Workshops that build pressure vessels and tanks turn them on rotators and weld the long and round seams with an automatic welding head. They need a column and boom manipulator, travelling on rails, to carry that head over or into the vessel, hold it steady and feed it along the seam. It works indoors, on a level concrete floor that may be drilled, in welding dust, for two shifts a day.

The head bolts on with four M10 screws, 60 x 50 mm apart. Welding current must not pass through the machine's bearings. The operator needs an emergency stop in the hand and one on the machine. Losing the power, or a part that holds the boom up, must not let the boom fall.

The maker is a small builder of welding equipment. It has no milling machine that takes a piece as long as the column, and can grind only about 0.5 mm off long work.

| Need | Target |
|---|---|
| Yearly volume | 24 |
| Payload at full reach, centred 150 mm off its mounting face | 150 kg |
| Boom stroke | 3.2 m |
| Height under the raised boom | 4.7 m |
| Height under the lowered boom | 1.1 m at most |
| Sag of the boom's tip under the payload | 10 mm at most |
| Boom speed | 0.15 to 1.75 m/min |
| Lifting speed | 0.8 m/min at least |
| Fine height setting of the head, by hand | 80 mm at least |
| Slew | every direction |
| Travel on the track | 1.5 m at least |
| Margin against tipping | 1.3 at least |
| Mass with track | 3.3 t at most |
| Overall height | 6.6 m at most |
| Free radius round the machine | 5.2 m |
| Supply | 415 V, three-phase, 16 A |

The designer's answer:

**What 150 kg at 4.2 m does**

At full reach the payload hangs 4.24 m from the column's axis. That is 1.47 kN and 6.2 kN m. The boom weighs about 320 kg and its middle then stands 1.60 m out, which brings the moment on column, slewing ring and trolley to 11.3 kN m. Three targets pull against each other: sag wants deep sections, tipping wants weight low down, and the mass limit caps both.

A telescopic boom would need less room behind, but adds a sliding joint where play hurts most. A single boom that slides through a carriage sweeps 4.70 m behind the column when it is drawn in. The free radius is 5.2 m, so I take the single boom.

I choose 250 x 150 x 8 tube. It overhangs its front rollers by 3.39 m, and the payload bends it by 2.7 mm at the tip, 0.7 of it from the length between the rollers (I = 49.7 million mm4 for the bare tube). A 200 x 100 x 8 tube would give about 6 mm. The column is 350 x 250 x 10 tube with its deep side along the boom. Its tilt at full height adds about 2.7 mm. With ring, rollers and trolley, and with the stiffness that the welded-on ways add to the boom, I estimate 8 mm in all. The smaller boom would bring that to about 10 and leave nothing to spare. Bending stress is low: the boom sees 24 MPa, against 355 at yield. The tube's wall at the ways' welds, under the rollers, is still to be worked out for fatigue.

**Holding the boom up**

Saddle, boom and head come to about 750 kg. Lifting that directly takes 7.3 kN, or 293 N m at an 80 mm pinion, while the gearbox size I want allows 200. So a counterweight runs inside the column. It also steadies the machine. Without its 600 kg the tipping margin would be about 1.1.

The weight is flame-cut from steel slab, 310 x 200 x 1,215, and hangs on two 8 mm ropes. Sheaves of 210 mm pitch diameter bring the ropes down in the middle of the column's depth. Fully trimmed, each rope carries 3.6 kN against 40 kN terminals. A balance beam shares the load. If one rope breaks, the beam lands on a post and a sensor stops the drives. If both slacken, a spring throws a pawl into a ratchet rack on the column.

The weight balances the machine without a welding head. Trim plates of 5 kg go on through a hand hole in the column. Fourteen more on each of two rods make 140 kg, which leaves 10 kg of the heaviest head to the drive. The hole lies 2.1 m above the floor, so trimming is done with the saddle near its top. The drive must therefore raise an untrimmed head: 1.47 kN plus about 0.4 kN of rolling drag. I set its torque limit at 2.5 kN.

**Straight ways without a long mill**

Machined flat ways would suit plain rollers, but nobody here can mill 5 m. I weld V ways on instead: 40 mm square bars set corner-on at the column's front edges, and 40 x 40 x 6 angles on the top and bottom of the boom. Each weldment is stress-relieved and straightened to 0.3 mm, so 0.5 mm of grinding cleans it up. Sixteen hardened 62 mm rollers in eight brackets run on the ways. Each has two taper roller bearings on a shaft with 2 mm of throw, which takes up whatever the welding leaves.

The saddle is a welded box of laser-cut plate and two folded housings. The lift drive lies inside the lower housing, behind a cover.

**Standing on the rails**

The wheels stand 1,100 mm apart both ways, so the machine tips about a line 0.55 m from the axis. Everything on the wheels but the boom, some 2,450 kg, gives 1,350 kg m. Boom and payload take 890. The margin is 1.5 without claws under the rails, which would need clean rail undersides in a dusty shop. The weight sits low: a 50 mm deck of 250 kg and two solid cross bars of 72 kg each.

One rail can carry 24 kN and the other only 4. A flange that steers the loaded side may push sideways with 5 kN (friction 0.2), while friction holds a loose light rail with under 2. Separate rails would spread. Four flat-bar sleepers therefore tie them into one frame with holes for twelve M12 anchors.

The 200 mm wheels are keyed to 50 mm axles. The worst wheel load, 14.4 kN, acts 65 mm outside its bearing and gives 76 MPa. The axle's fatigue must still be calculated, with the flange's push and the keyways. Folded side members cover the wheels.

**Four drives**

All are bought helical-worm gearmotors on inverters. Slew has 90 W, the others 120 W and a spring brake.

- Travel: 440:1 gives 2.0 m/min and 2 kN. Rolling needs about 0.3 kN.
- Slew: 560:1 and a 24-tooth pinion on the ring's 112 teeth give 0.5 rpm and 280 N m at the column. A clutch slips at 420. Three hand clamps hold the column for welding.
- Lift: 350:1 gives 0.98 m/min.
- Boom: 130:1 gives 1.99 m/min. Rollers at 0.01 drag with 0.3 kN, and the clutch slips at 0.8 kN.

That clutch matters. At full reach and height, about 1 kN along the boom lifts two wheels off the track. The lift can do it too, if the head snags on the way up. An untrimmed machine stands about 2.7 kN from that drive. A trimmed one stands 1.6, so its limit must be set down to 1.2 kN. Rail sensors stop the drives if a wheel rises.

**Head, cables and cabinet**

A bought 5 kN screw jack moves an aluminium block on two 40 mm rods, 1 mm for each turn of the handwheel. Laminate and bushes insulate the head from the boom, which carries no wiring.

The cabinet turns with the column. Three screened cables climb the column and hang in a loop to the saddle. Loose loops serve the trolley and the pendant, so a cam switch ends the slew at 180 degrees each way. That still reaches every direction.

**Building and reaching it**

At 24 a year nothing pays for tooling. Plate is laser- or flame-cut, sheet is folded, bars and tubes are sawn, and seats are bored after welding. The track is levelled and anchored first. Then come trolley, ring and column, the weight from above, the sheave head, the saddle with its brackets, and the boom from the tail end. The lift and boom drives, tail box, head and cabinet follow. A 35 mm bar through column and weight locks the weight for transport and for work on the lift drive; the ropes still carry the saddle.

**Check**

- Payload and sag: to be tested. My 8 mm rests on estimated stiffness of ring and rollers.
- Stroke: met as drawn, 3,205 mm. The stops stand 3,230 mm apart, and the limit switches end the driven stroke about 12 mm before each. For that, each striker is still 25 mm short of its switch when the boom is at the stop. Centred strikers would trip the switches 37 mm early, and with 3,200 mm between the stops would leave some 3,125, 75 too few. A plunger that trips 1 mm early costs 2.5 mm, so 5 to spare is too little: stops and strikers must move 10 mm further apart.
- Height under the boom: met near the saddle, 4,706 mm under the lower way where the limit switch ends the lift. The upper stop is 12 mm higher, at 4,718, and the pawl is still on its rack there. With the stop at 4,698 and a centred striker, the lift would end at 4,661, 39 too low. At the loaded tip the height is missed: 8 mm of sag leave 4,698, 2 too low. The upper stop and its striker must go up by 10 mm, which leaves 8 to spare. The head's screw hangs lower still, 235 mm below the boom's tube. Lowered, about 1,055 mm: met.
- Boom speed: the top is met. The bottom, at about 4 Hz, is to be tested for smooth running and motor heat.
- Lifting speed: met, 0.98 m/min.
- Head fixing: met, four M10 holes 60 x 50 mm apart. Head setting: met, 100 mm. Slew: met. Travel: met, 1,740 mm between the buffers and 1,700 between the end sensors.
- Tipping: met by estimate, 1.5, to be confirmed by weighing. Mass: about 2.9 t, met on the same terms.
- Height: met, 6.0 m. Radius: met, 4.70 m at the tail; the head's mounting face reaches 4.09 m.
- Supply: met; the machine draws about 800 W.
- Insulation: met as drawn, by 3 mm of laminate and four bushes. Both emergency stops: met, on pendant and cabinet door.
- Dust and two shifts: not shown. Ways and racks lie open and need wipers, which aren't in the model yet. The life of ways, bearings, ropes and gearboxes has to be worked out before release.
- Boom must not fall: met for loss of power, as an untrimmed head puts under 0.2 N m on the lift's 4 N m brake; the pawl's catch is to be tested. It is missed in two cases. If the pawl's pin breaks, ropes and pawl are lost together, and the lift gearing is left with 7.3 kN, more than it is rated for. If the lift gearing fails under an untrimmed head, the ropes stay taut, the pawl stays out and the saddle sinks. Trimming before work is therefore a rule, and the hatch is there to make it practical. Both cases need a second catch on the saddle, on a pin of its own and tripped by overspeed instead of slack ropes. It must be sized and tested, and the counterweight must match what it adds.

I haven't yet put the second catch, the wipers or the moved stops and strikers into the model below, and they hold up the machine's release.

design.py (build123d, millimetres) builds the pieces and their assembly, and ends with product, the parts list, where each made piece names the folder of its shop programs. Its other words: bodies: what moves as one, the first standing still; joins: how the copies of a body hold; joints: a tree, each at 0 in the pose drawn; stops: copies that meet at the end of a range; couples: gears, screws, belts and cables; followers: pushed along until they touch; springs: their two ends; cables: drawn only; order: each copy with the way it comes from, and how far; show: about six seconds of the product at work; carries: the load of its use; yearly: how many are made in a year; spec: the ratings, loads, sizes and flows of such a product; drives: what moves each axis; tools: tool points with their payload. Part 1 of 6:

FILE: design.py
"""Rail-travelling column and boom welding manipulator: 4.7 m under the boom, 3.2 m of stroke, 150 kg at the tip.

The rails run along y. In the column's frame the boom runs along x, tip at -x, and the saddle is on the -y face.
"""
import math
from functools import cache
from types import SimpleNamespace

from build123d import *


# ---------------------------------------------------------------- pose and ranges
SLEW = -62  # the column's frame against the rails
LIFT_DOWN, LIFT_UP = 1030, 2670  # 1018 to 4718 under the boom, between the stops
BOOM_OUT, BOOM_IN = 2180, 1050
HEAD_TRAVEL = 100
PAYLOAD, PAYLOAD_OUT = 150, 150  # kg, and how far its middle stands off the slide's face

# ---------------------------------------------------------------- standards
FIT = 0.03  # comes off a shaft that slips into a reamed or bored hole
BEARING_FIT = 0.01  # g6 seat of an inner ring that stands still
HOUSING_FIT, SHEAVE_FIT = 0.03, 0.015  # seats of outer rings that turn: P7 for taper rollers, N7 for balls
PRESS = 0.045  # s6 in a reamed hole
RUBBER_GRIP = 0.5  # a side, on caps and bungs
LEAD_IN = 1
EDGE_BREAK, FLAME_BREAK = 0.3, 1  # chamfers on the long laser-cut and flame-cut edges that a hand meets
WELD_VENT = 6
# Column and boom are welded from straightened tube, stress-relieved, and flame-straightened until the ways are true to 0.3.
GRIND = 0.5
PITCH = {4: 0.7, 5: 0.8, 6: 1, 8: 1.25, 10: 1.5, 12: 1.75, 16: 2}
TAP_DRILL = {4: 3.3, 5: 4.2, 6: 5, 8: 6.8, 10: 8.5, 12: 10.2, 16: 14}
CLEAR = {4: 4.5, 5: 5.5, 6: 6.6, 8: 9, 10: 11, 12: 13.5, 16: 17.5}
SINK = {5: 11.6, 6: 15.4, 8: 18.3, 10: 22.8, 12: 27.3}  # ISO 10642 heads lie under the face
KEYS = {50: SimpleNamespace(w=14, h=9, long=50, shaft=5.5, hub=3.8), 40: SimpleNamespace(w=12, h=8, long=50, shaft=5, hub=3.3),
        25: SimpleNamespace(w=8, h=7, long=50, shaft=4, hub=3.3)}  # DIN 6885 A
CLIPS = {25: SimpleNamespace(t=1.2, groove=23.9, slot=1.3, b=3, lug=4.4), 40: SimpleNamespace(t=1.75, groove=37.5, slot=1.85, b=4.4, lug=6)}  # DIN 471
CLIP_END = 6  # from a circlip's seat to the end of its shaft

# ---------------------------------------------------------------- track and trolley
RAIL, RAIL_L, RAIL_FRONT, GAUGE = 40, 3200, -1300, 1100
RAIL_STOP, RAIL_STOP_H = 30, 35
SLEEPERS, SLEEPER_W, SLEEPER_T = 4, 50, 15
SLEEPER_L = GAUGE - RAIL
ANCHOR, ANCHOR_PITCH, ANCHOR_INSET = 12, 600, 60  # holes for the foundation's M12 chemical anchors
ANCHOR_ROWS = [RAIL_L / 2 + (k - (SLEEPERS + 1) / 2) * ANCHOR_PITCH for k in range(SLEEPERS + 2)]  # along the rails: one by each pair of stops, the others in the sleepers
TROLLEY_W, TROLLEY_L, FRAME_H, DECK_Z = 1280, 1500, 180, 260
SIDE_W, SIDE_T, SIDE_R = 200, 8, 10
SHORT_LEG = 160  # the hidden leg of each deep channel clears the ram of the brake
END_BEAM_W, BEAM_WALL, CAP_T = 80, 8, 5
CROSS_W, CROSS_H, CROSS_Y = 80, 130, 90  # solid bars under a thick deck: the machine stands by its weight
BAY_W, BAY_L = TROLLEY_W - 2 * SIDE_W, TROLLEY_L - 2 * END_BEAM_W
DECK_T, DECK_REAR, DECK_FRONT = 50, 360, -540
DECK_NOTCH = [(-180, -180), (30, -350), (30, DECK_FRONT)]  # the slew drive lies in it
DECK_HOLDS = 280  # a circle of holes inside the ring seat, which hold the deck on the router's table
WHEEL_D, TREAD_W, WHEEL_FLANGE_D, WHEEL_FLANGE_W, WHEEL_RECESS_D, WHEEL_RECESS = 200, 57.5, 216, 12.5, 80, 3
WHEEL_W = WHEEL_FLANGE_W + TREAD_W
AXLE_D, AXLE_L, AXLE_Y, AXLE_SLOT = 50, 1170, 550, 66
AXLE_Z = RAIL + WHEEL_D / 2
AXLE_KEYS = (-545, 0, 545)
UNIT_BOLTS, UNIT_FLANGE_T, UNIT_H, GRUB_D, GRUB_L = 157, 16, 54.6, 10, 10  # flanged bearing unit UCFL210
NIPPLE_R, NIPPLE_ANGLE, GREASE_HOLE = 74, 45, 28  # each unit's elbow nipple looks into the open bay
GROMMET_Y, GROMMET_Z, GROMMET_D, GROMMET_BORE = 330, 180, 20, 14
BEARING_PLATE_T, BEARING_PLATE_H, BEARING_PLATE_Z, GROMMET_WINDOW = 15, 140, 90, 40
END_WASHER_D, END_WASHER_T, END_THREAD = 58, 6, 25
TORQUE_ARM_L, TORQUE_ARM_W, TORQUE_ARM_T, TORQUE_LUG_T, TORQUE_LUG_W = 94, 44, 10, 15, 50
TORQUE_BUSH_D, TORQUE_BUSH_L, TORQUE_SLEEVE_D, TORQUE_SLEEVE_L = 25, 20, 17, 24  # it lets the gearbox follow the axle's sag
BUFFER_D, BUFFER_H, BUFFER_PLATE, BUFFER_STUD, BUFFER_Z = 30, 30, 2, 20, 60
BUFFER_LUG_W, BUFFER_LUG_H, BUFFER_LUG_T = 36, 80, 10
SENSOR, SENSOR_L, SENSOR_SCREWS, SENSOR_GAP = 25, 40, (12, 28), 5  # inductive switch; it sees steel to 8 mm
END_SENSOR_Y, END_SENSOR_GAP = 721, 4  # it sees the side of a rail stop 20 before the buffer meets it
RAIL_SENSOR_Y, SENSOR_PLATE_W, SENSOR_PLATE_T = 400, 40, 8  # it loses the rail when a wheel lifts by 3
SENSOR_BOX, SENSOR_BOX_X, SENSOR_BOX_Z, SENSOR_BOX_SCREWS, SENSOR_PORTS, PORT_H = (130, 30, 20), 280, 215, 116, (-39, -13, 13, 39), 25
STOP_REACH = BAY_L / 2 + BUFFER_H + RAIL_STOP
TRAVEL = (RAIL_FRONT + STOP_REACH, RAIL_FRONT + RAIL_L - STOP_REACH)

# ---------------------------------------------------------------- gearmotors: helical-worm, hollow shaft, face mounted
LARGE = SimpleNamespace(half=65, over=90, centres=56, offset=20, mid=75, thick=110, stage=110, flange=120, spigot=70, circle=100, bolt=10,
                        bore=40, hollow=55, long=135, motor=123, fins=130, cowl=85, box=95, box_turn=0, clutch=0,
                        through=[(x, y) for x in (-52, 52) for y in (-36, 76)])  # IEC 63 brake motor
AXLE_GEAR = SimpleNamespace(**{**vars(LARGE), "bore": AXLE_D, "hollow": 65})
BOOM_GEAR = SimpleNamespace(**{**vars(LARGE), "clutch": 24})  # N m at which the worm wheel slips on its hollow shaft
SMALL = SimpleNamespace(half=48, over=66, centres=40, offset=14, mid=50, thick=80, stage=83, flange=90, spigot=50, circle=72, bolt=8,
                        bore=25, hollow=36, long=94, motor=110, fins=105, cowl=60, box=90, box_turn=180, clutch=90, through=[])  # IEC 56 motor
CAP_SEAT_D, CAP_SEAT_L, SHAFT_CAP_H = 90, 8, 16
CLUTCH_RIM, CLUTCH_L = 11, 12  # the clutch's disc springs and their nut
TRAVEL_RATIO, SLEW_RATIO, LIFT_RATIO, BOOM_RATIO, FIRST_STAGE = 440, 560, 350, 130, 5

# ---------------------------------------------------------------- slew
SEAT_D, SEAT_BORE, SEAT_H, SEAT_SPIGOT_H, SEAT_PLAY, SEAT_HOLDS = 436, 316, 40, 5, 0.1, 342
RING_BORE, RING_RACE, RING_H, RING_STEP, RING_COUNTERBORE = 370, 445, 60, 10, 13
RING_INNER_CIRCLE, RING_OUTER_CIRCLE, RING_BOLTS = 400, 500, 16
RING_TEETH = 112
SLEW_PINION = SimpleNamespace(module=5, teeth=24, face=42, neck=8, neck_d=34, drive=SMALL)
SLEW_DRIVE_ANGLE, SHELF_T, SHELF_R, SHELF_END = 230, 10, 78, -135
SHELF_Z = DECK_Z - DECK_T
SHELF_BOLT_Y, SHELF_BOLTS_APART, SHELF_SLOT = -157, 100, 6
CAM_SWITCH, CAM_NECK_D, CAM_NECK_L, CAM_EAR_W, CAM_EAR_T, CAM_SWITCH_SCREWS = (60, 70, 55), 54, 10, 18, 7, 84
CAM_SHAFT_D, CAM_SHAFT_L, CAM_GLAND_Z, CAM_GLAND_L = 12, 40, 30, 20
TANG_SLOT_W, TANG_SLOT_L, TANG_SLOT_DEPTH, TANG_PLAY = 6, 18, 10, 0.1  # in the slew pinion's lower end
GUARD_T, GUARD_H, GUARD_BAND, GUARD_SWEEP, GUARD_APRON, GUARD_SCREWS, GUARD_GAP = 2, 156, 52, 260, (88, 158), (100, 146), 5  # apron and screws: degrees along the sweep
GUARD_R = SHELF_R + 0.3  # play for the rolled band
SLEW_CENTRES = SLEW_PINION.module * (RING_TEETH + SLEW_PINION.teeth) / 2
RING_Z = DECK_Z + SEAT_H
FOOT_D, FOOT_T, FOOT_BORE, FOOT_DOWEL_D, FOOT_DOWEL_L = 640, 30 - GRIND, 160, 12, 50
ACCESS_D, ACCESS_AT = 32, (0, RING_INNER_CIRCLE / 2)  # slewing brings each ring bolt and grease nipple under it
FOOT_Z = RING_Z + RING_H
CLAMP_ANGLES = (320, 50, 140)
CLAMP_W, CLAMP_H, CLAMP_FOOT_H = 50, 160, 26
CLAMP_NOSE, CLAMP_SCREW, CLAMP_THROAT, CLAMP_BACK, CLAMP_BOLT, CLAMP_HEEL = 290, 309, 332, 362, 380, 412  # from the column's axis
CLAMP_MOUTH, CLAMP_MOUTH_R, CLAMP_GAP, CLAMP_BOLTS_APART = 36, 5, 3, 24
CLAMP_MOUTH_Z = FOOT_Z - DECK_Z - CLAMP_GAP
TOMMY_L, TOMMY_BAR, CLAMP_SHUT = 45, 100, 180  # half a turn shuts a clamp
STATION_ANGLE, STATION_R, STATION_TILT = 289, 440, 25
STAND, STAND_WALL, STAND_H = 80, 4, 55
TRAY_T, TRAY_R, TRAY_LIP, TRAY_PLAY = 3, 3, 20, 1
STATION_L, STATION_W, STATION_H = 200, 150, 60
STATION_SCREWS = [(x, y) for x in (-86, 86) for y in (-61, 61)]

# ---------------------------------------------------------------- column
COLUMN_W, COLUMN_D, COLUMN_WALL, COLUMN_L = 350, 250, 10, 5350
COLUMN_Z = FOOT_Z + FOOT_T
COLUMN_TOP = COLUMN_Z + COLUMN_L
FACE_Y = -COLUMN_D / 2
GUSSET_W, GUSSET_H, GUSSET_T, GUSSET_X, GUSSET_LAND = 110, 150, 12, 48, 15
WAY_BAR, COLUMN_WAY_L = 40, 5300
WAY = WAY_BAR - GRIND
CORNER_R = 2.5 * COLUMN_WALL  # EN 10219; the seams of the ways bridge what it strays
APEX_X = COLUMN_W / 2 - CORNER_R + (CORNER_R + 1.5 * WAY) / math.sqrt(2)  # the V-blocks of a jig, not the tube, hold both bars straight, square and at their span for welding
APEX_Y = FACE_Y + CORNER_R - (CORNER_R + WAY / 2) / math.sqrt(2)
TRANSIT_D, TRANSIT_Z, TRANSIT_LIFT = 40, 4640, -980  # a 35 mm bar pins the weight, for transport and for work on the lift drive, 12 before the lower limit trips
HAND_HOLE_D, HAND_HOLE_Z, HATCH_D, HATCH_T, HATCH_CIRCLE, HATCH_SCREWS = 140, 2100, 194, 3, 170, 4  # for the trim plates and the rope ends
PAD, PAD_T, PAD_Z, PAD_PITCH, PADS = 40, 10, 975, 150, 29
SAFETY_T, SAFETY_ROOT, SAFETY_TIP, SAFETY_PITCH, SAFETY_TEETH, SAFETY_Z, SAFETY_GAP, SAFETY_LAND = 15, 15, 25, 20, 215, 944, 7, 3
LIFT_STOP, LIFT_STOP_X = 40, -118
TOP_W, TOP_FRONT, TOP_REAR, TOP_T = 490, -172, 143, 12
TOP_BOLTS = [(x, y) for x in (-215, 215) for y in (-60, 105)]
ROPE_D, ROPE_X, ROPE_HOLE = 8, 115, 44
SHEAVE_PITCH_D, SHEAVE_D, SHEAVE_W, SHEAVE_H, GROOVE_R, GROOVE_FLARE = 210, 228, 35, 117, 4.3, 22.5
SHEAVE_SEAT, SHEAVE_SEAT_W, SHEAVE_WEB_D = 52, 15, 46  # ball bearing 6205
SHEAVE_Y, SHEAVE_Z = -SHEAVE_PITCH_D / 2, COLUMN_TOP + 2 * TOP_T + SHEAVE_H
PIN_D, PIN_GRIP, PIN_PLAY = 25, 66, 1  # the play takes up the scatter of the welded cheeks
PIN_CLIP = (PIN_GRIP + PIN_PLAY) / 2
SPACER_D, SPACER_L, SPACER_BORE = 32, 3, 25.2
CHEEK_R, CHEEK_T, CHEEK_CHIN = SHEAVE_D / 2 + 3, 12, 50  # no slack rope passes between rim and hood
HOOD_T, HOOD_REAR = 2, 106
HOOD_SCREWS = [(-1, -32), (1, -80)]  # side, and height from the pin
WEIGHT_W, WEIGHT_D, WEIGHT_L, WEIGHT_THREAD = 310, 200, 1215, 36
WEIGHT_WAIST, WEIGHT_WAIST_L = 300, 100  # where the shoes sit
ROPE_THREAD, ROPE_SET = 44, 12  # each rope's stud is locked 32 deep in the weight
WEIGHT_Z = COLUMN_Z + 35 + LIFT_UP
WEIGHT_HOLE_Z = TRANSIT_Z + TRANSIT_LIFT - WEIGHT_Z
TRIM_W, TRIM_D, TRIM_T, TRIM_SLOT, TRIM_MOUTH, TRIM_EYE = 130, 210, 25, 20, 34, 10  # 5 kg each: 14 more go on each rod with a 150 kg head
TRIM_ROD_X, TRIM_ROD_L, TRIM_ROD_IN = 76, 430, 30
SHOE_L, SHOE_W, SHOE_T, SHOE_SCREWS, SHOE_END, SHOE_THREAD = 80, 30, 13, 50, 130, 15  # faced to suit a tube that measures under size
SHOE_EDGE = 20  # the shoes run by the tube's corners, clear of its seam, its hollow faces and the hand hole

# ---------------------------------------------------------------- boom
BOOM_L, BOOM_H, BOOM_W, BOOM_WALL, BOOM_FLANGE_T = 4800, 250, 150, 8, 20
TIP_X, BOOM_Y, BOOM_Z = -1770, -320, 2205
TAIL_X, BOOM_BACK = TIP_X + BOOM_L, BOOM_Y + BOOM_W / 2
BOOM_TUBE_X, BOOM_TUBE_L = TIP_X + BOOM_FLANGE_T, BOOM_L - 2 * BOOM_FLANGE_T
FLANGE_OPENING = (96, 160)
FLANGE_BOLTS = [(x, y) for x in (-50, 50) for y in (-100, 100)]
BOOM_HOLE_D, BOOM_HOLE_END, BOOM_HOLE_DROP, VENT_D, VENT_X = 40, 90, 40, 16, 680
ANGLE_WALL, BOOM_WAY_L, BOOM_WAY_X = 6, 4600, 610
BOOM_APEX = BOOM_H / 2 + (WAY + ANGLE_WALL - GRIND) / math.sqrt(2)
BOOM_STOP_W, BOOM_STOP_H, BOOM_STOP_T, BOOM_STOP_EAR, BOOM_STOP_SHOULDER = 120, 56, 50, 19, 40
BOOM_STOP_SCREWS = [(x, y) for x in (-50, 50) for y in (-15, 15)]
LUG_L, LUG_H, LUG_T, LUG_HOLE = 90, 75, 10, 20
BOX_L, BOX_H, BOX_T, BOX_R, BOX_END_T, BOX_RISE = 600, 320, 3, 3, 10, 25
BOX_SCREW_Y, BOX_THREAD, LID_PLAY = 40, 10, 0.3

# ---------------------------------------------------------------- saddle
SADDLE_W, SADDLE_H, SADDLE_T, SADDLE_Y = 710, 650, 15, -220
SADDLE_BACK = SADDLE_Y + SADDLE_T
SADDLE_TOP, SADDLE_BOTTOM = BOOM_Z + SADDLE_H / 2, BOOM_Z - SADDLE_H / 2
YOKE_T, YOKE_REACH, YOKE_THROAT, YOKE_GAP_X, TONGUE_W, TONGUE_Y = 20, -45, -180, 217, 54, -135
YOKE_SEAT = [(-40, -165), (-25, YOKE_THROAT)]  # for a limit switch, beside the tongue
SADDLE_CHEEK_T, CABLE_HOLE = 10, 24
HOUSING_L, HOUSING_W, HOUSING_H, HOUSING_T, HOUSING_R, HOUSING_END_T = 920, 200, 190, 6, 8, 15
SPINE = 125  # of the saddle's ends, behind the boom
WINDOW_X, WINDOW_H, WINDOW_SILL = (-305, 155), 166, 20  # the lift drive comes out through it
COVER_T, COVER_LIP = 3, 40
COVER_SCREWS = [*[(x, z) for x in (-420, 420) for z in (45, 178)], (0, 178)]
WAY_CLEAR = 6
BRACKET_W, BRACKET_H, BRACKET_T = 170, 143, 25
BRACKET_BOLTS = [(u, v) for u in (45, 123) for v in (-65, 65)]  # from the way's apex: away from it, and across
BRACKET_DOWELS = [(84, -68), (84, 68)]
DOWEL_D = 8
ROLLER_D, ROLLER_W, ROLLER_WEB_D, ROLLER_WEB, ROLLER_PLAY = 62, 33, 41, 3.5, 0.02
TAPER_BORE, TAPER_D, TAPER_T, CUP_W, CONE_W = 20, 47, 15.25, 12, 14  # taper roller bearing 30204
BLOCK, BLOCK_L, BLOCK_HOLES = 50, 114, (38, 78)
ROLLER_RISE = ROLLER_D / 2 + ROLLER_PLAY
THROW, COLLAR_D, COLLAR_L, SHANK_D, SHANK_L = 2, 48, 8, 20, 47
STUD_D, STUD_L, RELIEF_D, RELIEF_W, SQUARE_D, SQUARE_L, SQUARE_AF = 16, 26, 13, 4, 12, 10, 10
SEAL_T = 0.3  # sealing ring 30204 AV
BEARING_SPAN = 2 * (TAPER_T + SEAL_T) + ROLLER_WEB
JOURNAL_END = COLLAR_L + BEARING_SPAN - 1.5
BLOCK_END = HOUSING_L / 2 + HOUSING_END_T + BRACKET_T + BLOCK_L

LIFT_PINION = SimpleNamespace(module=4, teeth=20, face=40, neck=58, neck_d=50, drive=LARGE)
LIFT_X, LIFT_Z, LIFT_SHAFT_HOLE, PILOT_PLAY = 74, 1953, 90, 0.05
PILOT_L = HOUSING_T + SADDLE_T - 1
SHROUD_R, SHROUD_H, SHROUD_LOW, SHROUD_SWEEP, SHROUD_NOTCH = 48, 75, 35, 350, 47  # low for so many degrees at each end, where the rack passes
LIFT_RACK = SimpleNamespace(module=4, teeth=304, before=88, face=40, high=40, line=15, screw=8, screws=16, dowels=(160, 3660))
BOOM_PINION = SimpleNamespace(module=3, teeth=20, face=21, neck=26, neck_d=48, drive=BOOM_GEAR)
BOOM_DRIVE_X, BOOM_DRIVE_Z, BOOM_SHAFT_HOLE = -300, 2125, 74
NIP_GUARD_D, NIP_GUARD_T, NIP_GUARD_TOP = 108, 20, 22
BOOM_RACK = SimpleNamespace(module=3, teeth=350, before=116, face=20, high=35, line=13, screw=6, screws=14, dowels=(160, 3140))
RACK_END, BACKLASH = 35, 0.05  # backlash: of a module, off each tooth
ADJUSTER_T, ADJUSTER_SLOT = 12, 6
ADJUSTER_OUTLINE = [(-110, -84), (155, -84), (155, -45), (62, 62), (-110, 62)]  # up the saddle, and outward
ADJUSTER_BOLTS = [(-88, -66), (-88, 35), (132, -66)]
JUNCTION_X, JUNCTION_Z, JUNCTION = -295, 1958, (116, 90, 55)
JUNCTION_SCREWS = [(-48, -35), (48, 35)]
LIFT_CABLE_X = -322

PAWL_Y, PAWL_Z, PAWL_PLATE, PAWL_LUG_T, PAWL_BOSS_R, PAWL_THROW = -190, 2615, 25, 20, 23, 12.5
PAWL_T = PAWL_PLATE - 2 * GRIND  # ground on both sides, it has 2 of play between its welded lugs
PAWL_NOSE, PAWL_NECK, PAWL_HEEL = (25, -72), (11, -50), (SADDLE_Y - PAWL_Y, -60)  # from the pivot
BALANCE_AT = (-SHEAVE_PITCH_D - PAWL_Y, 80)
BALANCE_T, BALANCE_TILT, FORK_GAP, PRONG_W, PRONG_OVER, PRONG_UNDER = 20, 8, 21, 19, 22, 35
BALANCE_BELLY, BALANCE_HEEL, BALANCE_TAIL = (0, 30), (135, 18), (150, 8)  # a quarter of its outline
PIVOT_D, PIVOT_HOLE, PIVOT_THREAD, BALANCE_PIVOT_L, FORK_PIVOT_L = 12, 12.1, 16, 60, 40  # shoulder screws ISO 7379, in double shear
PIVOT_HEAD_D, PIVOT_HEAD_H, PIVOT_RELIEF, PIVOT_NECK_D, PIVOT_NECK = 18, 8, 2, 7.91, 3
FORK_W, FORK_R, FORK_THROAT, FORK_L, STUD_SHANK_L = 39, 14, 30, 120, 90
POST_X, POST_KNEE = (115, 160), 110
POST_DROP = Vector(BALANCE_HEEL).rotate(Axis.Z, BALANCE_TILT).Y
BUTT, BUTT_H, SPRING_Z, SPRING_POCKET = 40, 60, 2570, 14
SPRING_D, SPRING_WIRE, SPRING_FITTED, SPRING_FREE, SPRING_COILS = 13, 1.5, 26, 42, 9
SWITCH_W, SWITCH_L, PLUNGER_L, PLUNGER_TRAVEL = 30, 60, 22, 6  # limit switch to EN 50047; it trips after 2
SWITCH_SCREWS = [(-10, -10), (10, -10)]  # across, and behind the body's front
LIFT_SWITCH_X, BOOM_SWITCH_Z = -65, (2230, 2280)
STRIKER_L, STRIKER_FLAT, STRIKER_H, STRIKER_TOE, STRIKER_W, STRIKER_SCREWS, STRIKER_PRESS = 90, 60, 16, 10, 20, 26, 4.5
STRIKER_LATE = 25  # a striker's middle and its switch are still so far apart at the stop: it trips 12 before the stop instead of 37, and the roller rests clear of the screws; only the lower lift striker is centred
SHIM_T = 4  # picked from 0 to 8 once the rollers are set, so that each plunger gets its stroke
SWITCH_STANDOFF = SHIM_T + STRIKER_H - STRIKER_PRESS + PLUNGER_L

# ---------------------------------------------------------------- head slide
HEAD_T, HEAD_TOP, HEAD_REACH, HEAD_EAR = 15, 150, 165, 80
INSULATOR_T, INSULATOR_BUSH_D, INSULATOR_COLLAR_D = 3, 20, 32  # they keep welding current out of the boom and its rollers
HEAD_X = TIP_X - INSULATOR_T - HEAD_T
JACK_Z, JACK_OUT, JACK, JACK_CENTRES, JACK_CAP_D, JACK_CAP_H = 2305, 40, (80, 64, 100), 25, 64, 100
JACK_SCREWS = [(y, z) for y in (-22, 22) for z in (-36, 36)]
JACK_RATIO, JACK_LEAD, JACK_SCREW_D, JACK_SCREW_L = 4, 4, 20, 460  # Tr20 x 4
JACK_X = HEAD_X - JACK_OUT
HANDWHEEL_D, HANDWHEEL_RIM, HANDWHEEL_OUT, HANDWHEEL_BORE, HANDWHEEL_HUB_L = 290, 26, 100, 14, 40
NUT_D, NUT_L, NUT_FLANGE_D, NUT_FLANGE_T, NUT_CIRCLE, NUT_THREAD = 30, 36, 50, 10, 40, 12
JACK_COLLAR_D, JACK_COLLAR_L, COLLAR_PIN_D = 28, 20, 4  # screwed and pinned on the spindle, they stop the nut on its own axis
GUIDE_D, GUIDE_SHANK_D, GUIDE_Y, GUIDE_GAP = 40, 36, 125, 22
GUIDES = [(x, GUIDE_Y) for x in (5, -55)]  # about the screw; the second rod stands behind the first
HOLDER_L, HOLDER_W, HOLDER_H, HOLDER_RISE = 125, 60, 60, 8
HOLDER_Z = BOOM_Z - BOOM_H / 2 + HOLDER_RISE
SLIDE_X, SLIDE_Y, SLIDE_H, SLIDE_R, BUSH_D, BUSH_L = (-85, 35), (-24, 155), 80, 6, 44, 40  # about the screw; wrapped bush 40 x 44 x 40
SLIDE_Z = HOLDER_Z - GUIDE_GAP - SLIDE_H
COLLAR_ZS = [SLIDE_Z - JACK_Z + z for z in (NUT_L + JACK_COLLAR_L / 2, -NUT_FLANGE_T - HEAD_TRAVEL - JACK_COLLAR_L / 2)]  # on the spindle
MOUNT_Y, MOUNT_THREAD = 55, 18
MOUNT_HOLES = [(MOUNT_Y + y, SLIDE_H / 2 + z) for y in (-30, 30) for z in (-25, 25)]  # M10 for the welding head
TORCH_D, TORCH_X, TORCH_IN, TORCH_DROP, TORCH_REACH, TORCH_END, TORCH_R, TORCH_SCREW_Z = 12, -40, 30, 38, 85, 58, 20, 15

# ---------------------------------------------------------------- cabinet
ARM_W, ARM_H, ARM_WALL, ARM_L, ARM_Z = 100, 200, 5, 730, 810
ARM_FLANGE = (200, 250, 15)
ARM_BOLTS = [(x, y) for x in (-78, 78) for y in (-100, 100)]
CABINET_W, CABINET_H, CABINET_D, CABINET_Y, CABINET_Z = 450, 600, 300, 697, 1130
SHEET, SHEET_R, DOOR_D, GASKET_T, GASKET_FREE, RIM_W = 2, 2, 14, 4, 6, 20
DOOR_CORNER = SHEET + SHEET_R
SHELL_D = CABINET_D - DOOR_D - GASKET_T - SHEET
REST_L, REST_W, REST_H, REST_T, REST_R, REST_TOE, REST_X, REST_BOLTS, REST_BOLT_X = 220, 60, 105, 5, 5, 35, (-190, 110), (90, 190), 40
LAMPS = [(-72, 35), (0, 35), (72, 35)]
STOP_BUTTON, SELECTOR = (0, -42), (0, -192)
BUTTONS = [(x, y) for y in (-115, -192) for x in (-72, 72)]
PANEL_HOLE, PANEL_THREAD = 22.3, 22  # IEC 60947-5-1
LOCKS = [(185, 222), (185, -222)]
LOCK_D, LOCK_FLATS, CAM_Z, CAM_T, CAM_RAMP = 19, 16, -20.05, 4, 3
HINGE_D, HINGE_PIN_D, HINGE_L, HINGE_Y, DOOR_OPEN = 12, 6, 60, (-210, 210), 195
GLAND = SimpleNamespace(thread=25, flats=30, high=32, bore=17, nut=32, spots=[(-85, 150), (15, 150), (65, 150), (70, 240), (-85, 105), (15, 105)])  # spots: across, and from the back
SMALL_GLAND = SimpleNamespace(thread=16, flats=19, high=23, bore=10, nut=22, spots=[(-35, 125), (-35, 165), (-100, 215), (-55, 225), (15, 200)])
GLAND_IN, GLAND_NUT_H = 10, 6
EARTH_STUD_L = 12  # weld stud M6 to ISO 13918, with a ring terminal
RING_TERMINAL_HOLE = 6.4  # hole in the ring
RING_TERMINAL_B = 12  # ring's outer diameter
RING_TERMINAL_T = 1  # ring thickness
RING_TERMINAL_F = 13  # from the stud's axis to the sleeve
RING_TERMINAL_H = 13.5  # sleeve length
RING_TERMINAL_BARREL = 5.6  # barrel's outer diameter; its bore is BARREL - 2 T
RING_TERMINAL_BARRELL = 6.2  # barrel length
RING_TERMINAL_SLEEVE = 6.7  # sleeve diameter before crimping
LOOM_CLIP = SimpleNamespace(d=12, w=10, t=1.2, bend=1, gap=0.2, hole=4.4, reach=14, end=19)  # nylon P-clip
LOOM_CLIP_LEGS = 2 * LOOM_CLIP.t + LOOM_CLIP.gap
LOOM_STUD_L, WALL_STUD_AT, DOOR_STUD_AT = 12, (-130, 245), (-170, 150)  # weld studs M4; between them the door's loom twists along the hinge
LOOM_R, LOOM_STRAIGHT = 50, 35
LOOM_RUN, LOOM_BOW, LOOM_DROP = (-168, 135), (-185, 10, 165), (-115, 225)  # its run from the terminals, its slack, and its drop behind the door
ISOLATOR_AT = (-170, 190)  # on the far side wall
PANEL_W, PANEL_H, PANEL_T, STANDOFF_L = 400, 550, 4, 20
PANEL_SCREWS = [(x, y) for x in (-180, 180) for y in (-205, 260)]
PANEL_FACE = SHEET + STANDOFF_L + PANEL_T
DIN_ROWS, DUCT_ROWS, DIN_L, DIN_SCREWS, DIN_H = (170, -15, -160), (60, -92), 390, (-150, 150), 7.5  # top hat rail to EN 60715
PLUG_D, PLUG_AT = 64, (1900, -950)
CLEAT, CLEAT_SCREWS, CLEAT_Y, CLEAT_DROP_X, CLEAT_Z, RISER_D, RISER_PITCH = (66, 20, 16), 52, 60, -100, (1400, 1900, 2400, 2900), 11, 13
CLIP_BORE, CLIP_REACH = 16, 16
LEAD_CLIP_X, LEAD_CLIP_Y = 220, -295  # under the saddle

# Switchgear on the rails: width, height, depth, poles, row, and where along the row.
SWITCHGEAR = {
    "Inverter": (72, 145, 145, 6, 0, (-158, -83, -8, 67)),
    "Main contactor": (45, 77, 86, 5, 1, (19, 66)),
    "Safety relay": (45, 99, 114, 6, 1, (-33,)),
    "Transformer": (84, 96, 90, 4, 0, (151,)),
    "Relay": (27, 78, 70, 4, 1, (-175, -147)),
    "Control breaker": (18, 85, 70, 1, 1, (-110,)),
    "Primary breaker": (36, 85, 70, 2, 1, (113,)),
    "Phase relay": (23, 90, 72, 3, 1, (-75,)),
    "Fuse holder": (54, 80, 62, 3, 1, (164,)),
    "Terminal row": (180, 64, 48, 29, 2, (30,)),
    "Earth bar": (62, 48, 36, 10, 2, (-105,)),
}

# Screws, nuts, washers and dowels: standard, diameter, length. Screws in tapped holes go in with medium thread locker.
FASTENERS = {
    "Grub screw": ("ISO4026", GRUB_D, GRUB_L), "Unit bolt": ("ISO4017", 16, 60), "Unit nut": ("ISO10511", 16, 0), "End screw": ("ISO4017", 12, 25),
    "Torque arm screw": ("ISO4762", 10, 25), "Torque bolt": ("ISO4017", 12, 40), "Slew drive screw": ("ISO4762", 8, 20),
    "Ring bolt": ("ISO4762", 12, 60), "Foot bolt": ("ISO4762", 16, 55), "Foot dowel": ("ISO2338", FOOT_DOWEL_D, FOOT_DOWEL_L), "Clamp bolt": ("ISO4762", 10, 40),
    "Lift rack screw": ("ISO10642", 8, 50), "Lift rack dowel": ("ISO2338", DOWEL_D, 50),
    "Striker screw": ("ISO10642", 5, 25), "Top bolt": ("ISO4017", 12, 25), "Hood screw": ("ISO7380", 5, 10),
    "Shoe screw": ("ISO10642", 6, 20), "Bracket bolt": ("ISO4017", 12, 40), "Bracket dowel": ("ISO2338", DOWEL_D, 40),
    "Preload nut": ("ISO10511", 16, 0), "Lock washer": ("ISO7089", 16, 0), "Lock nut": ("ISO4035", 16, 0),
    "Lift drive screw": ("ISO4762", 10, 150), "Boom drive screw": ("ISO10642", 10, 25), "Adjuster bolt": ("ISO4762", 10, 25),
    "Adjuster washer": ("ISO7089", 10, 0), "Switch screw": ("ISO4762", 4, 40), "Junction screw": ("ISO4762", 5, 16),
    "Boom rack screw": ("ISO10642", 6, 25), "Boom rack dowel": ("ISO2338", DOWEL_D, 26), "Boom stop screw": ("ISO4762", 6, 25),
    "Flange bolt": ("ISO4762", 16, 30), "Head bolt": ("ISO4762", 16, 45), "Lid screw": ("ISO7380", 5, 10), "Jack screw": ("ISO4762", 8, 90),
    "Nut screw": ("ISO4762", 5, 20), "Head washer": ("ISO7089", 16, 0), "Set screw": ("ISO4026", 8, 10),
    "Arm bolt": ("ISO4017", 10, 25), "Cabinet bolt": ("ISO4017", 8, 20), "Cabinet nut": ("ISO10511", 8, 0), "Stud nut": ("ISO4035", 16, 0),
    "Pivot washer": ("ISO7089", 10, 0), "Pivot nut": ("ISO10511", 10, 0), "Cam screw": ("ISO7380", 5, 10), "Guard screw": ("ISO7380", 5, 10),
    "Panel screw": ("ISO7380", 6, 10), "Rail screw": ("ISO7380", 4, 6), "Clip screw": ("ISO7380", 5, 8), "Cover screw": ("ISO7380", 5, 8),
    "Earth washer": ("ISO7089", 8, 0), "Earth nut": ("ISO10511", 6, 0), "Collar pin": ("ISO2338", COLLAR_PIN_D, JACK_COLLAR_D),
    "Shelf bolt": ("ISO4017", 12, 30), "Shelf washer": ("ISO7089", 12, 0), "Sensor screw": ("ISO4762", 4, 35), "Sensor box screw": ("ISO4762", 4, 30),
    "Trim rod": ("ROD", 16, TRIM_ROD_L), "Trim nut": ("ISO10511", 16, 0), "Hatch screw": ("ISO7380", 6, 12), "Cleat screw": ("ISO4762", 5, 25),
    "Stud washer": ("ISO7089", 6, 0), "Loom washer": ("ISO7089", 4, 0), "Loom nut": ("ISO10511", 4, 0), "Cam switch screw": ("ISO4762", 5, 16),
}

X, Y, Z = Vector(1, 0, 0), Vector(0, 1, 0), Vector(0, 0, 1)
UP = (Align.CENTER, Align.CENTER, Align.MIN)
DOWN = (Align.CENTER, Align.CENTER, Align.MAX)
SIDES = (-1, 1)


# ================================================================ features that many pieces share
def at(origin, z=Z, x=None):
    """A place: the piece's origin, and the ways that its z and x point."""
    return Plane(origin, x_dir=x, z_dir=z).location


def polar(radius, angle):
    return radius * math.cos(math.radians(angle)), radius * math.sin(math.radians(angle))


def bolt_circle(d, count, start=0):
    return [polar(d / 2, start + 360 * k / count) for k in range(count)]


def pierce(d, points):
    """Round holes in the open sketch."""
    with Locations(*points):
        Circle(d / 2, mode=Mode.SUBTRACT)


def drill(d, depth, places):
    """Holes in the open part, each down the -z of its place."""
    with Locations(*places):
        Cylinder(d / 2, depth, align=DOWN, mode=Mode.SUBTRACT)


def drill_blind(d, depth, places):
    """Blind holes that end in the point of a 118 degree drill."""
    drill(d, depth, places)
    with Locations(*[place * Pos(0, 0, -depth) for place in places]):
        Cone(0, d / 2, 0.3 * d, align=DOWN, mode=Mode.SUBTRACT)


def tap_blind(d, depth, places):
    """Blind threads, drilled three pitches deeper."""
    drill_blind(TAP_DRILL[d], depth + 3 * PITCH[d], places)
    drill(d, depth, places)


def rod(d, long, place, mode=Mode.ADD):
    """A cylinder in the open part, up the z of its place."""
    with Locations(place):
        Cylinder(d / 2, long, align=UP, mode=mode)


def slab(xs, ys, zs, mode=Mode.ADD):
    """A box in the open part, between two values on each axis."""
    with Locations((xs[0], ys[0], zs[0])):
        Box(xs[1] - xs[0], ys[1] - ys[0], zs[1] - zs[0], align=Align.MIN, mode=mode)


def half_section(points):
    """The half section of a round piece, from (radius, z) corners."""
    with BuildSketch(Plane.XZ) as section:
        Polygon(*points, align=None)
    return section.sketch


def hollow_section(w, h, wall, corner=None):
    """Rectangular hollow section to EN 10219."""
    corner = corner or 2 * wall
    with BuildSketch() as section:
        RectangleRounded(w, h, corner)
        RectangleRounded(w - 2 * wall, h - 2 * wall, corner - wall, mode=Mode.SUBTRACT)
    return section.sketch


def channel_section(w, h, t, r):
    """A folded channel across x: its back lies on z = 0 and its legs point up."""
    with BuildSketch(Plane.YZ) as section:
        with Locations((0, h)):
            RectangleRounded(w, 2 * h, r + t)
            RectangleRounded(w - 2 * t, 2 * (h - t), r, mode=Mode.SUBTRACT)
        Rectangle(w, h, align=(Align.CENTER, Align.MIN), mode=Mode.INTERSECT)
    return section.sketch


def cut_edges(faces, t):
    """Where the cut faces of a folded piece meet the two sides of its sheet."""
    return [edge for face in faces for edge in face.edges() if abs(edge.length - t) > 0.01]


def hexagon(flats, z=0):
    with BuildSketch(Plane.XY.offset(z)) as section:
        RegularPolygon(flats / 2, 6, major_radius=False)
    return section.sketch


def sector(radius, start, sweep, z=0):
    with BuildSketch(Plane.XY.offset(z)) as section:
        with BuildLine():
            arc = CenterArc((0, 0), radius, start, sweep)
            Polyline(arc @ 1, (0, 0), arc @ 0)
        make_face()
    return section.sketch


def keyseat(d, z):
    """The floor of the DIN 6885 keyseat on the +x side of a shaft along z."""
    key = KEYS[d]
    with BuildSketch(Plane((d / 2 - key.shaft, 0, z), x_dir=Z, z_dir=X)) as floor:
        SlotOverall(key.long, key.w)
    return floor.sketch


def keyway(d, zs):
    """The DIN 6885 keyway on the +x side of a bore in the open part."""
    key = KEYS[d]
    slab((0, d / 2 + key.hub), (-key.w / 2, key.w / 2), zs, Mode.SUBTRACT)


def gear_outline(module, teeth, z=0, phase=0):
    """Involute teeth of 20 degrees; one is centred at the angle phase."""
    pitch = module * teeth / 2
    base, root, tip = pitch * math.cos(math.radians(20)), pitch - 1.25 * module, pitch + module

    def involute(radius):
        angle = math.acos(min(base / radius, 1))
        return math.degrees(math.tan(angle) - angle)

    def half_tooth(radius):
        return math.degrees((math.pi / 2 - BACKLASH) / teeth) + involute(pitch) - involute(radius)

    blend = 0.42 * module
    start = max(base, root + blend)
    radii = [start + (tip - start) * (k / 4) ** 1.5 for k in range(5)]
    foot = half_tooth(start) + math.degrees(blend / root)
    with BuildLine() as tooth:
        for side in SIDES:
            Spline(*[polar(r, side * half_tooth(r)) for r in radii])
            RadiusArc(polar(root, side * foot), polar(root + blend, side * half_tooth(start)), -1.05 * side * blend)
            if root + blend < base:
                Line(polar(root + blend, side * half_tooth(base)), polar(base, side * half_tooth(base)))
        CenterArc((0, 0), tip, -half_tooth(tip), 2 * half_tooth(tip))
        CenterArc((0, 0), root, foot, 360 / teeth - 2 * foot)
    return Pos(0, 0, z) * Face(Wire([edge.rotate(Axis.Z, phase + 360 * k / teeth) for k in range(teeth) for edge in tooth.edges()]))


def rack_length(rack):
    return rack.teeth * math.pi * rack.module


def rack_screws(rack):
    step = (rack_length(rack) - 2 * RACK_END) // (rack.screws - 1)
    return [(RACK_END + k * step, rack.line) for k in range(rack.screws)]


def rack_dowels(rack):
    return [(x, rack.line) for x in rack.dowels]


def pitch_radius(pinion):
    return pinion.module * pinion.teeth / 2


def drive_bolts(drive):
    return bolt_circle(drive.circle, 4, 45)


def pair(place, apart):
    """Two places on the x of a place."""
    return [place * Pos(side * apart / 2, 0, 0) for side in SIDES]


def sensor_screws(place, z=0):
    """A sensor's foot is z = 0, and its face x = 0 looks along -x."""
    return [place * Pos(x, 0, z) for x in SENSOR_SCREWS]


# ================================================================ places
# On a rail, whose top is its -y face.
RAIL_HOLES = [at((0, -RAIL / 2, z), -Y, X) for z in (ANCHOR_ROWS[0], ANCHOR_ROWS[-1])]

# On the trolley.
FLIP = Rot(180, 0, 0)
AXLES = [at((0, side * AXLE_Y, AXLE_Z), -X, -Y) for side in SIDES]
UNITS = [at((side * (BAY_W / 2 + SIDE_T + BEARING_PLATE_T), end * AXLE_Y, AXLE_Z), side * X, side * Y) for end in SIDES for side in SIDES]
AXLE_ENDS = [axle * turn * Pos(0, 0, AXLE_L / 2) for axle in AXLES for turn in (Rot(), FLIP)]  # the end washer seats here, and keeps the wheel against its bearing
GRUB_SEATS = [at((*polar((AXLE_D - FIT) / 2 + GRUB_L, angle), UNIT_H - 9), polar(1, angle), Z) for angle in (30, 150)]  # on a unit
TRAVEL_DRIVE = AXLES[1] * FLIP * Pos(0, 0, AXLE_GEAR.mid)
TORQUE_EYE = TRAVEL_DRIVE * Pos(-TORQUE_ARM_L, 0, TORQUE_ARM_T / 2)
ENDS = [Rot(0, 0, 180), Rot()]  # the front of the frame is its rear, turned round
END_BEAM = at((CAP_T - TROLLEY_W / 2, (BAY_L + END_BEAM_W) / 2, DECK_Z - FRAME_H / 2), X, Y)
BUFFERS = [at((side * GAUGE / 2, end * BAY_L / 2, BUFFER_Z), end * Y, Z) for end in SIDES for side in SIDES]
END_SENSOR = at(((GAUGE - RAIL_STOP) / 2 - END_SENSOR_GAP, END_SENSOR_Y, DECK_Z - FRAME_H), -Z, -X)
RAIL_SENSOR = at((GAUGE / 2, RAIL_SENSOR_Y, RAIL + SENSOR_GAP), -Y, Z)
SENSOR_BOX_AT = at((SENSOR_BOX_X, BAY_L / 2, SENSOR_BOX_Z), -Y, X)
GROMMETS = [at((side * (BAY_W + SIDE_T) / 2, end * GROMMET_Y, GROMMET_Z), side * X) for end in SIDES for side in SIDES]
SLEW_AT = polar(SLEW_CENTRES, SLEW_DRIVE_ANGLE)
SLEW_DRIVE = at((*SLEW_AT, SHELF_Z), -Z, polar(1, SLEW_DRIVE_ANGLE + 90))
SHELF_BOLTS = pair(Pos(SLEW_AT[0], SHELF_BOLT_Y) * FLIP, SHELF_BOLTS_APART)  # under the deck
SLEW_SHAFT = SLEW_DRIVE * Pos(0, 0, -SMALL.long) * FLIP
CAM_SWITCH_AT = SLEW_DRIVE * Pos(0, 0, SHELF_T)
CAM_GLAND = at((0, CAM_SWITCH[1] / 2, CAM_GLAND_Z), Y)  # on the cam switch
GUARD = Pos(*SLEW_AT, SHELF_Z - SHELF_T) * Rot(0, 0, SLEW_DRIVE_ANGLE - GUARD_SWEEP / 2)
GUARD_SEATS = [at((*polar(GUARD_R + GUARD_T, angle), SHELF_T / 2), polar(1, angle), Z) for angle in GUARD_SCREWS]  # on the guard
CLAMPS = [Pos(0, 0, DECK_Z) * Rot(0, 0, angle) for angle in CLAMP_ANGLES]
TOMMIES = [clamp * Pos(CLAMP_SCREW, 0, COLUMN_Z - DECK_Z + TOMMY_L + PITCH[12] * CLAMP_SHUT / 360) * Rot(0, 0, 90) for clamp in CLAMPS]
STAND_AT = Rot(0, 0, STATION_ANGLE) * Pos(STATION_R, 0, DECK_Z)
TRAY = STAND_AT * Pos(0, 0, STAND_H) * Rot(0, STATION_TILT, 0)
STATION = TRAY * Pos(0, 0, TRAY_T)
PLUG = at((*PLUG_AT, PLUG_D / 2), X)

# In the column's frame.
COLUMN = Rot(0, 0, SLEW)
FOOT_DOWELS = bolt_circle(RING_OUTER_CIRCLE, 2, 180 / RING_BOLTS)
LIFT_RACK_AT = at((LIFT_X + pitch_radius(LIFT_PINION) + LIFT_RACK.high - LIFT_RACK.module, FACE_Y, LIFT_Z - LIFT_RACK.before * math.pi * LIFT_RACK.module), -Y, Z)
BOOM_RACK_AT = at((BOOM_DRIVE_X - BOOM_RACK.before * math.pi * BOOM_RACK.module, BOOM_BACK, BOOM_DRIVE_Z + pitch_radius(BOOM_PINION) + BOOM_RACK.high - BOOM_RACK.module), Y, X)
SHEAVES = [at((side * ROPE_X, SHEAVE_Y, SHEAVE_Z), X, Y) for side in SIDES]
WEIGHT = at((0, WEIGHT_D / 2, WEIGHT_Z + WEIGHT_L / 2), -Y, X)
SHOE_SEATS = [at(Vector(0, end * (WEIGHT_L / 2 - SHOE_END), WEIGHT_D / 2) + side * out, side * out, Y) * Pos(0, edge * (wide / 2 - SHOE_EDGE))
              for end in SIDES for out, wide in ((WEIGHT_D / 2 * Z, WEIGHT_WAIST), (WEIGHT_WAIST / 2 * X, WEIGHT_D)) for side in SIDES for edge in SIDES]  # on the weight
TRIM_SEATS = [at((side * TRIM_ROD_X, WEIGHT_L / 2, WEIGHT_D / 2), Y, side * X) for side in SIDES]  # on the weight
HATCH = at((0, COLUMN_D / 2, HAND_HOLE_Z), Y, Z)

STUD_SEATS = [at((side * ROPE_X, WEIGHT_L / 2, WEIGHT_D / 2), Y) for side in SIDES]  # on the weight
COLUMN_BRACKETS = [at((side * APEX_X, APEX_Y, BOOM_Z + end * SADDLE_H / 2), end * Z, side * X) for end in SIDES for side in SIDES]
BOOM_BRACKETS = [at((end * (HOUSING_L / 2 + HOUSING_END_T), BOOM_Y, BOOM_Z + side * BOOM_APEX), end * X, side * Z) for end in SIDES for side in SIDES]
BRACKETS = COLUMN_BRACKETS + BOOM_BRACKETS
BLOCK_AT = Rot(0, 0, -45) * Pos(ROLLER_RISE, ROLLER_RISE, BRACKET_T)  # on its bracket
SHAFT_SEATS = [at((0, -BLOCK / 2, BLOCK_HOLES[0]), -Y, Z), at((-BLOCK / 2, 0, BLOCK_HOLES[1]), -X, Z)]  # on a block
SHAFTS = [bracket * BLOCK_AT * seat for bracket in BRACKETS for seat in SHAFT_SEATS]
ROLLERS = [shaft * Pos(THROW, 0, COLLAR_L + BEARING_SPAN / 2) for shaft in SHAFTS]
TAPERS = [roller * turn * Pos(0, 0, ROLLER_WEB / 2) for roller in ROLLERS for turn in (FLIP, Rot())]
LIFT_DRIVE = at((LIFT_X, SADDLE_Y - HOUSING_T, LIFT_Z), Y, -X)
BOOM_DRIVE = at((BOOM_DRIVE_X, SADDLE_BACK + ADJUSTER_T, BOOM_DRIVE_Z), -Y, Z)
SADDLE_ENDS = [at((x, BOOM_Y, BOOM_Z), X, Y) for x in (-HOUSING_L / 2 - HOUSING_END_T, HOUSING_L / 2)]
COVER = at((0, BOOM_Y - HOUSING_W / 2 - COVER_T, SADDLE_BOTTOM), Y, -X)
SHROUD = at((LIFT_X, SADDLE_BACK, LIFT_Z), Y, X) * Rot(0, 0, 180 - SHROUD_SWEEP / 2)
JUNCTION_AT = at((JUNCTION_X, SADDLE_BACK, JUNCTION_Z), Y, X)
PAWL = at((0, PAWL_Y, PAWL_Z), X, Y)
BALANCE = PAWL * at(BALANCE_AT, -X, Z)
FORKS = pair(BALANCE, 2 * ROPE_X)
PIVOTS = [place * Pos(0, 0, long / 2) for place, long in zip((BALANCE, *FORKS), (BALANCE_PIVOT_L, FORK_PIVOT_L, FORK_PIVOT_L))]  # the ends of their shoulders
POSTS = [BALANCE * Rot(0, turn, 0) * Pos(0, 0, -BALANCE_T / 2) for turn in (180, 0)]
POST_SEAT = at((BALANCE_TAIL[0] + SENSOR_GAP, -SENSOR / 2, BALANCE_T / 2), Y, X)  # on a post
SENSORS = [*[end * sensor for sensor in (END_SENSOR, RAIL_SENSOR) for end in ENDS], COLUMN * POSTS[0] * POST_SEAT]
PINS = [*SHEAVES, PAWL]
BOOM_SWITCH_X = (SADDLE_W + SWITCH_W) / 2
SWITCHES = [*[at((LIFT_SWITCH_X, FACE_Y - SWITCH_STANDOFF, BOOM_Z + end * (SADDLE_H + SWITCH_W) / 2), end * Z, end * X) for end in SIDES],
            *[at((BOOM_SWITCH_X, BOOM_BACK + SWITCH_STANDOFF, z), X, Z) for z in BOOM_SWITCH_Z]]
LIFT_STRIKERS = [at((LIFT_SWITCH_X, FACE_Y, switch.position.Z + way), -Y, Z) for switch, way in zip(SWITCHES, (-LIFT_DOWN, LIFT_UP + STRIKER_LATE))]
BOOM_STRIKERS = [at((BOOM_SWITCH_X + way, BOOM_BACK, z), Y, X) for z, way in zip(BOOM_SWITCH_Z, (BOOM_OUT + STRIKER_LATE, -BOOM_IN - STRIKER_LATE))]
BOOM_STOPS = [at((x, BOOM_Y, BOOM_Z + BOOM_H / 2), Z, Y) for x in (BLOCK_END + BOOM_OUT + BOOM_STOP_T / 2, -BLOCK_END - BOOM_IN - BOOM_STOP_T / 2)]
BOOM_TUBE = at((BOOM_TUBE_X, BOOM_Y, BOOM_Z), X, Y)
TAIL = at((TAIL_X, BOOM_Y, BOOM_Z), X, Y)
HEAD = at((HEAD_X, BOOM_Y, BOOM_Z), X, Y)
LID = TAIL * Pos(0, BOX_RISE, BOX_L - BOX_END_T - BOX_T)
LID_SEATS = [at((x * BOX_SCREW_Y, side * (BOX_H / 2 - BOX_T - LID_PLAY), BOX_END_T / 2), side * Y) for side in SIDES for x in SIDES]  # on the lid
JACK_AT = Pos(JACK_X, BOOM_Y, JACK_Z)
JACK_WORM = JACK_AT * at((-JACK_CENTRES, 0, 0), -Y, Z)
SLIDE = Pos(JACK_X, BOOM_Y, SLIDE_Z)
HOLDER = Pos(JACK_X, BOOM_Y, HOLDER_Z)
ARM = at((0, COLUMN_D / 2, ARM_Z), Y, X)
CABINET = at((ARM_W / 2, CABINET_Y, CABINET_Z), X, Y)
DOOR = CABINET * Pos(0, 0, CABINET_D)
FLOOR = CABINET * at((0, -CABINET_H / 2, 0), -Y, X)
CABINET_BOLTS = [(x + REST_BOLT_X, y) for x in REST_X for y in REST_BOLTS]
BEACON = CABINET * at((0, CABINET_H / 2, SHELL_D / 2), Y, X)
ISOLATOR = CABINET * at((CABINET_W / 2, *ISOLATOR_AT), X, Y)
OPERATORS = [DOOR * Pos(*spot) for spot in (STOP_BUTTON, SELECTOR, *BUTTONS)]
HINGES = [CABINET * at((-(CABINET_W + HINGE_D) / 2, y, CABINET_D - DOOR_D - GASKET_T / 2), Y, X) for y in HINGE_Y]
PANEL = CABINET * Pos(0, 0, PANEL_FACE)
CLEATS = [*[at((-COLUMN_W / 2, CLEAT_Y, z), -X, Y) for z in CLEAT_Z], at((CLEAT_DROP_X, COLUMN_D / 2, CLEAT_Z[-1]), Y, X)]
CLIPS_AT = [at((side * LEAD_CLIP_X, LEAD_CLIP_Y, SADDLE_BOTTOM), -Z, Y) for side in SIDES]
LOOM_STUDS = [CABINET * at((SHEET - CABINET_W / 2, *WALL_STUD_AT), X, -Z), DOOR * at((*DOOR_STUD_AT, -SHEET), -Z, X)]

# Earth studs on column, cabinet, panel, door, trolley and saddle.
EARTHS = [COLUMN * at((GUSSET_X + GUSSET_T / 2, COLUMN_D / 2 + 35, COLUMN_Z + 70), X, Z), COLUMN * CABINET * at((SHEET - CABINET_W / 2, -240, 120), X, -Z),
          COLUMN * PANEL * at((-150, -245, 0), Z, X), COLUMN * DOOR * at((-165, -260, -SHEET), -Z, X),
          STAND_AT * at((-15, STAND / 2, 25), Y, X), COLUMN * at((JUNCTION_X - 40, -100, SADDLE_BOTTOM + YOKE_T), Z, Y)]


# ================================================================ track and trolley
def make_rail():
    """An ISO 10642 screw anchors each end beside its stop, beyond the run of the wheels and sunk under the buffer."""
    with BuildPart() as rail:
        Box(RAIL, RAIL, RAIL_L, align=UP)
        with Locations(*RAIL_HOLES):
            CounterSinkHole(CLEAR[ANCHOR] / 2, SINK[ANCHOR] / 2, counter_sink_angle=90)
    return rail.part


def make_sleeper():
    """Welded between the rails, under the wheels' flanges, and anchored beside each; its length sets the gauge."""
    with BuildPart() as sleeper:
        with BuildSketch():
            Rectangle(SLEEPER_L, SLEEPER_W)
            pierce(CLEAR[ANCHOR], pair(Pos(), SLEEPER_L - 2 * ANCHOR_INSET))
        extrude(amount=SLEEPER_T)
    return sleeper.part


def make_rail_stop():
    with BuildPart() as stop:
        Box(RAIL_STOP, RAIL_STOP, RAIL_STOP_H, align=UP)
    return stop.part


def side_channel():
    """A channel that covers two wheels; the axles rise into slots in its inner leg."""
    with BuildPart() as member:
        extrude(channel_section(SIDE_W, FRAME_H, SIDE_T, SIDE_R), BAY_L / 2, both=True)
        slab((-BAY_L / 2, BAY_L / 2), (-SIDE_W / 2, 0), (SHORT_LEG, FRAME_H), Mode.SUBTRACT)
        with BuildSketch(Plane.XZ.offset(SIDE_W / 2)):
            for x in (-AXLE_Y, AXLE_Y):
                SlotCenterPoint((x, FRAME_H), (x, DECK_Z - AXLE_Z), AXLE_SLOT)
                with Locations(*pair(Pos(x, DECK_Z - AXLE_Z), UNIT_BOLTS)):
                    Circle(CLEAR[16] / 2)
                with Locations(Pos(x, DECK_Z - AXLE_Z) * Pos(*polar(NIPPLE_R, -NIPPLE_ANGLE))):
                    Circle(GREASE_HOLE / 2)
            with Locations(*pair(Pos(0, DECK_Z - GROMMET_Z), 2 * GROMMET_Y)):
                Circle(GROMMET_D / 2)
        extrude(amount=-SIDE_T, mode=Mode.SUBTRACT)
    return member.part


def make_side_member():
    """The lower edges of both legs are broken."""
    with BuildPart() as member:
        add(side_channel())
        chamfer(member.edges().filter_by(Axis.X).filter_by_position(Axis.Z, SHORT_LEG - 1, FRAME_H + 1), EDGE_BREAK)
    return member.part


def make_bearing_plate():
    """Stiffens the inner leg of a side member, and brings both bearings close to their wheels. The axles lie on y = 0."""
    foot = BEARING_PLATE_Z - AXLE_Z
    with BuildPart() as plate:
        with BuildSketch():
            with Locations((0, foot)):
                Rectangle(BAY_L, BEARING_PLATE_H, align=(Align.CENTER, Align.MIN))
            for x in (-AXLE_Y, AXLE_Y):
                SlotCenterPoint((x, foot), (x, 0), AXLE_SLOT, mode=Mode.SUBTRACT)
                pierce(CLEAR[16], pair(Pos(x, 0), UNIT_BOLTS))
                pierce(GREASE_HOLE, [Pos(x, 0) * Pos(*polar(NIPPLE_R, NIPPLE_ANGLE))])
            pierce(GROMMET_WINDOW, pair(Pos(0, GROMMET_Z - AXLE_Z), 2 * GROMMET_Y))
        extrude(amount=BEARING_PLATE_T)
    return plate.part


def make_end_beam():
    with BuildPart() as beam:
        extrude(hollow_section(END_BEAM_W, FRAME_H, BEAM_WALL), TROLLEY_W - 2 * CAP_T)
        drill(4, BEAM_WALL, [END_BEAM.inverse() * place for place in sensor_screws(END_SENSOR) + pair(SENSOR_BOX_AT, SENSOR_BOX_SCREWS)])
    return beam.part


def make_beam_cap():
    with BuildPart() as cap:
        with BuildSketch():
            RectangleRounded(END_BEAM_W, FRAME_H, 2 * BEAM_WALL)
            pierce(WELD_VENT, [(0, 2 * BEAM_WALL - FRAME_H / 2)])  # vent
        extrude(amount=CAP_T)
    return cap.part


def make_cross_beam():
    with BuildPart() as beam:
        Box(CROSS_W, CROSS_H, BAY_W, align=UP)
    return beam.part


def make_buffer_lug():
    """Hangs from an end beam to just over the rail, which it sweeps."""
    with BuildPart() as lug:
        with BuildSketch():
            with Locations((-BUFFER_D / 2, 0)):
                Rectangle(BUFFER_LUG_H, BUFFER_LUG_W, align=(Align.MIN, Align.CENTER))
            pierce(8, [(0, 0)])
        extrude(amount=BUFFER_LUG_T)
    return lug.part


def make_sensor_plate():
    """Hangs in a side member, and holds a sensor over the rail."""
    with BuildPart() as plate:
        with BuildSketch():
            Rectangle(DECK_Z - SIDE_T - RAIL - SENSOR_GAP, SENSOR_PLATE_W, align=(Align.MIN, Align.CENTER))
            pierce(4, sensor_screws(Pos()))
        extrude(amount=SENSOR_PLATE_T)
    return plate.part


def make_deck():
    with BuildPart() as deck:
        with BuildSketch():
            Polygon((BAY_W / 2, DECK_FRONT), (BAY_W / 2, DECK_REAR), (-BAY_W / 2, DECK_REAR), (-BAY_W / 2, DECK_NOTCH[0][1]), *DECK_NOTCH, align=None)
        extrude(amount=DECK_T)
        tap_blind(10, END_THREAD, [clamp * Pos(CLAMP_BOLT, side * CLAMP_BOLTS_APART / 2, DECK_T - DECK_Z) for clamp in CLAMPS for side in SIDES])
        tap_blind(12, END_THREAD, SHELF_BOLTS)
        with Locations(*bolt_circle(DECK_HOLDS, 4)):
            Hole(CLEAR[6] / 2)
    return deck.part


def make_ring_seat():
    """Its spigot centres the slewing ring."""
    with BuildPart() as seat:
        Cylinder(SEAT_D / 2, SEAT_H, align=UP)
        rod(RING_BORE - SEAT_PLAY, SEAT_SPIGOT_H, Pos(0, 0, SEAT_H))
        chamfer(seat.edges().sort_by(Axis.Z)[-1], LEAD_IN)
        Hole(SEAT_BORE / 2)
        with Locations(*bolt_circle(RING_INNER_CIRCLE, RING_BOLTS)):
            Hole(12 / 2)
        with Locations(*bolt_circle(SEAT_HOLDS, 6)):  # hold it on the mill's table
            Hole(CLEAR[6] / 2)
    return seat.part
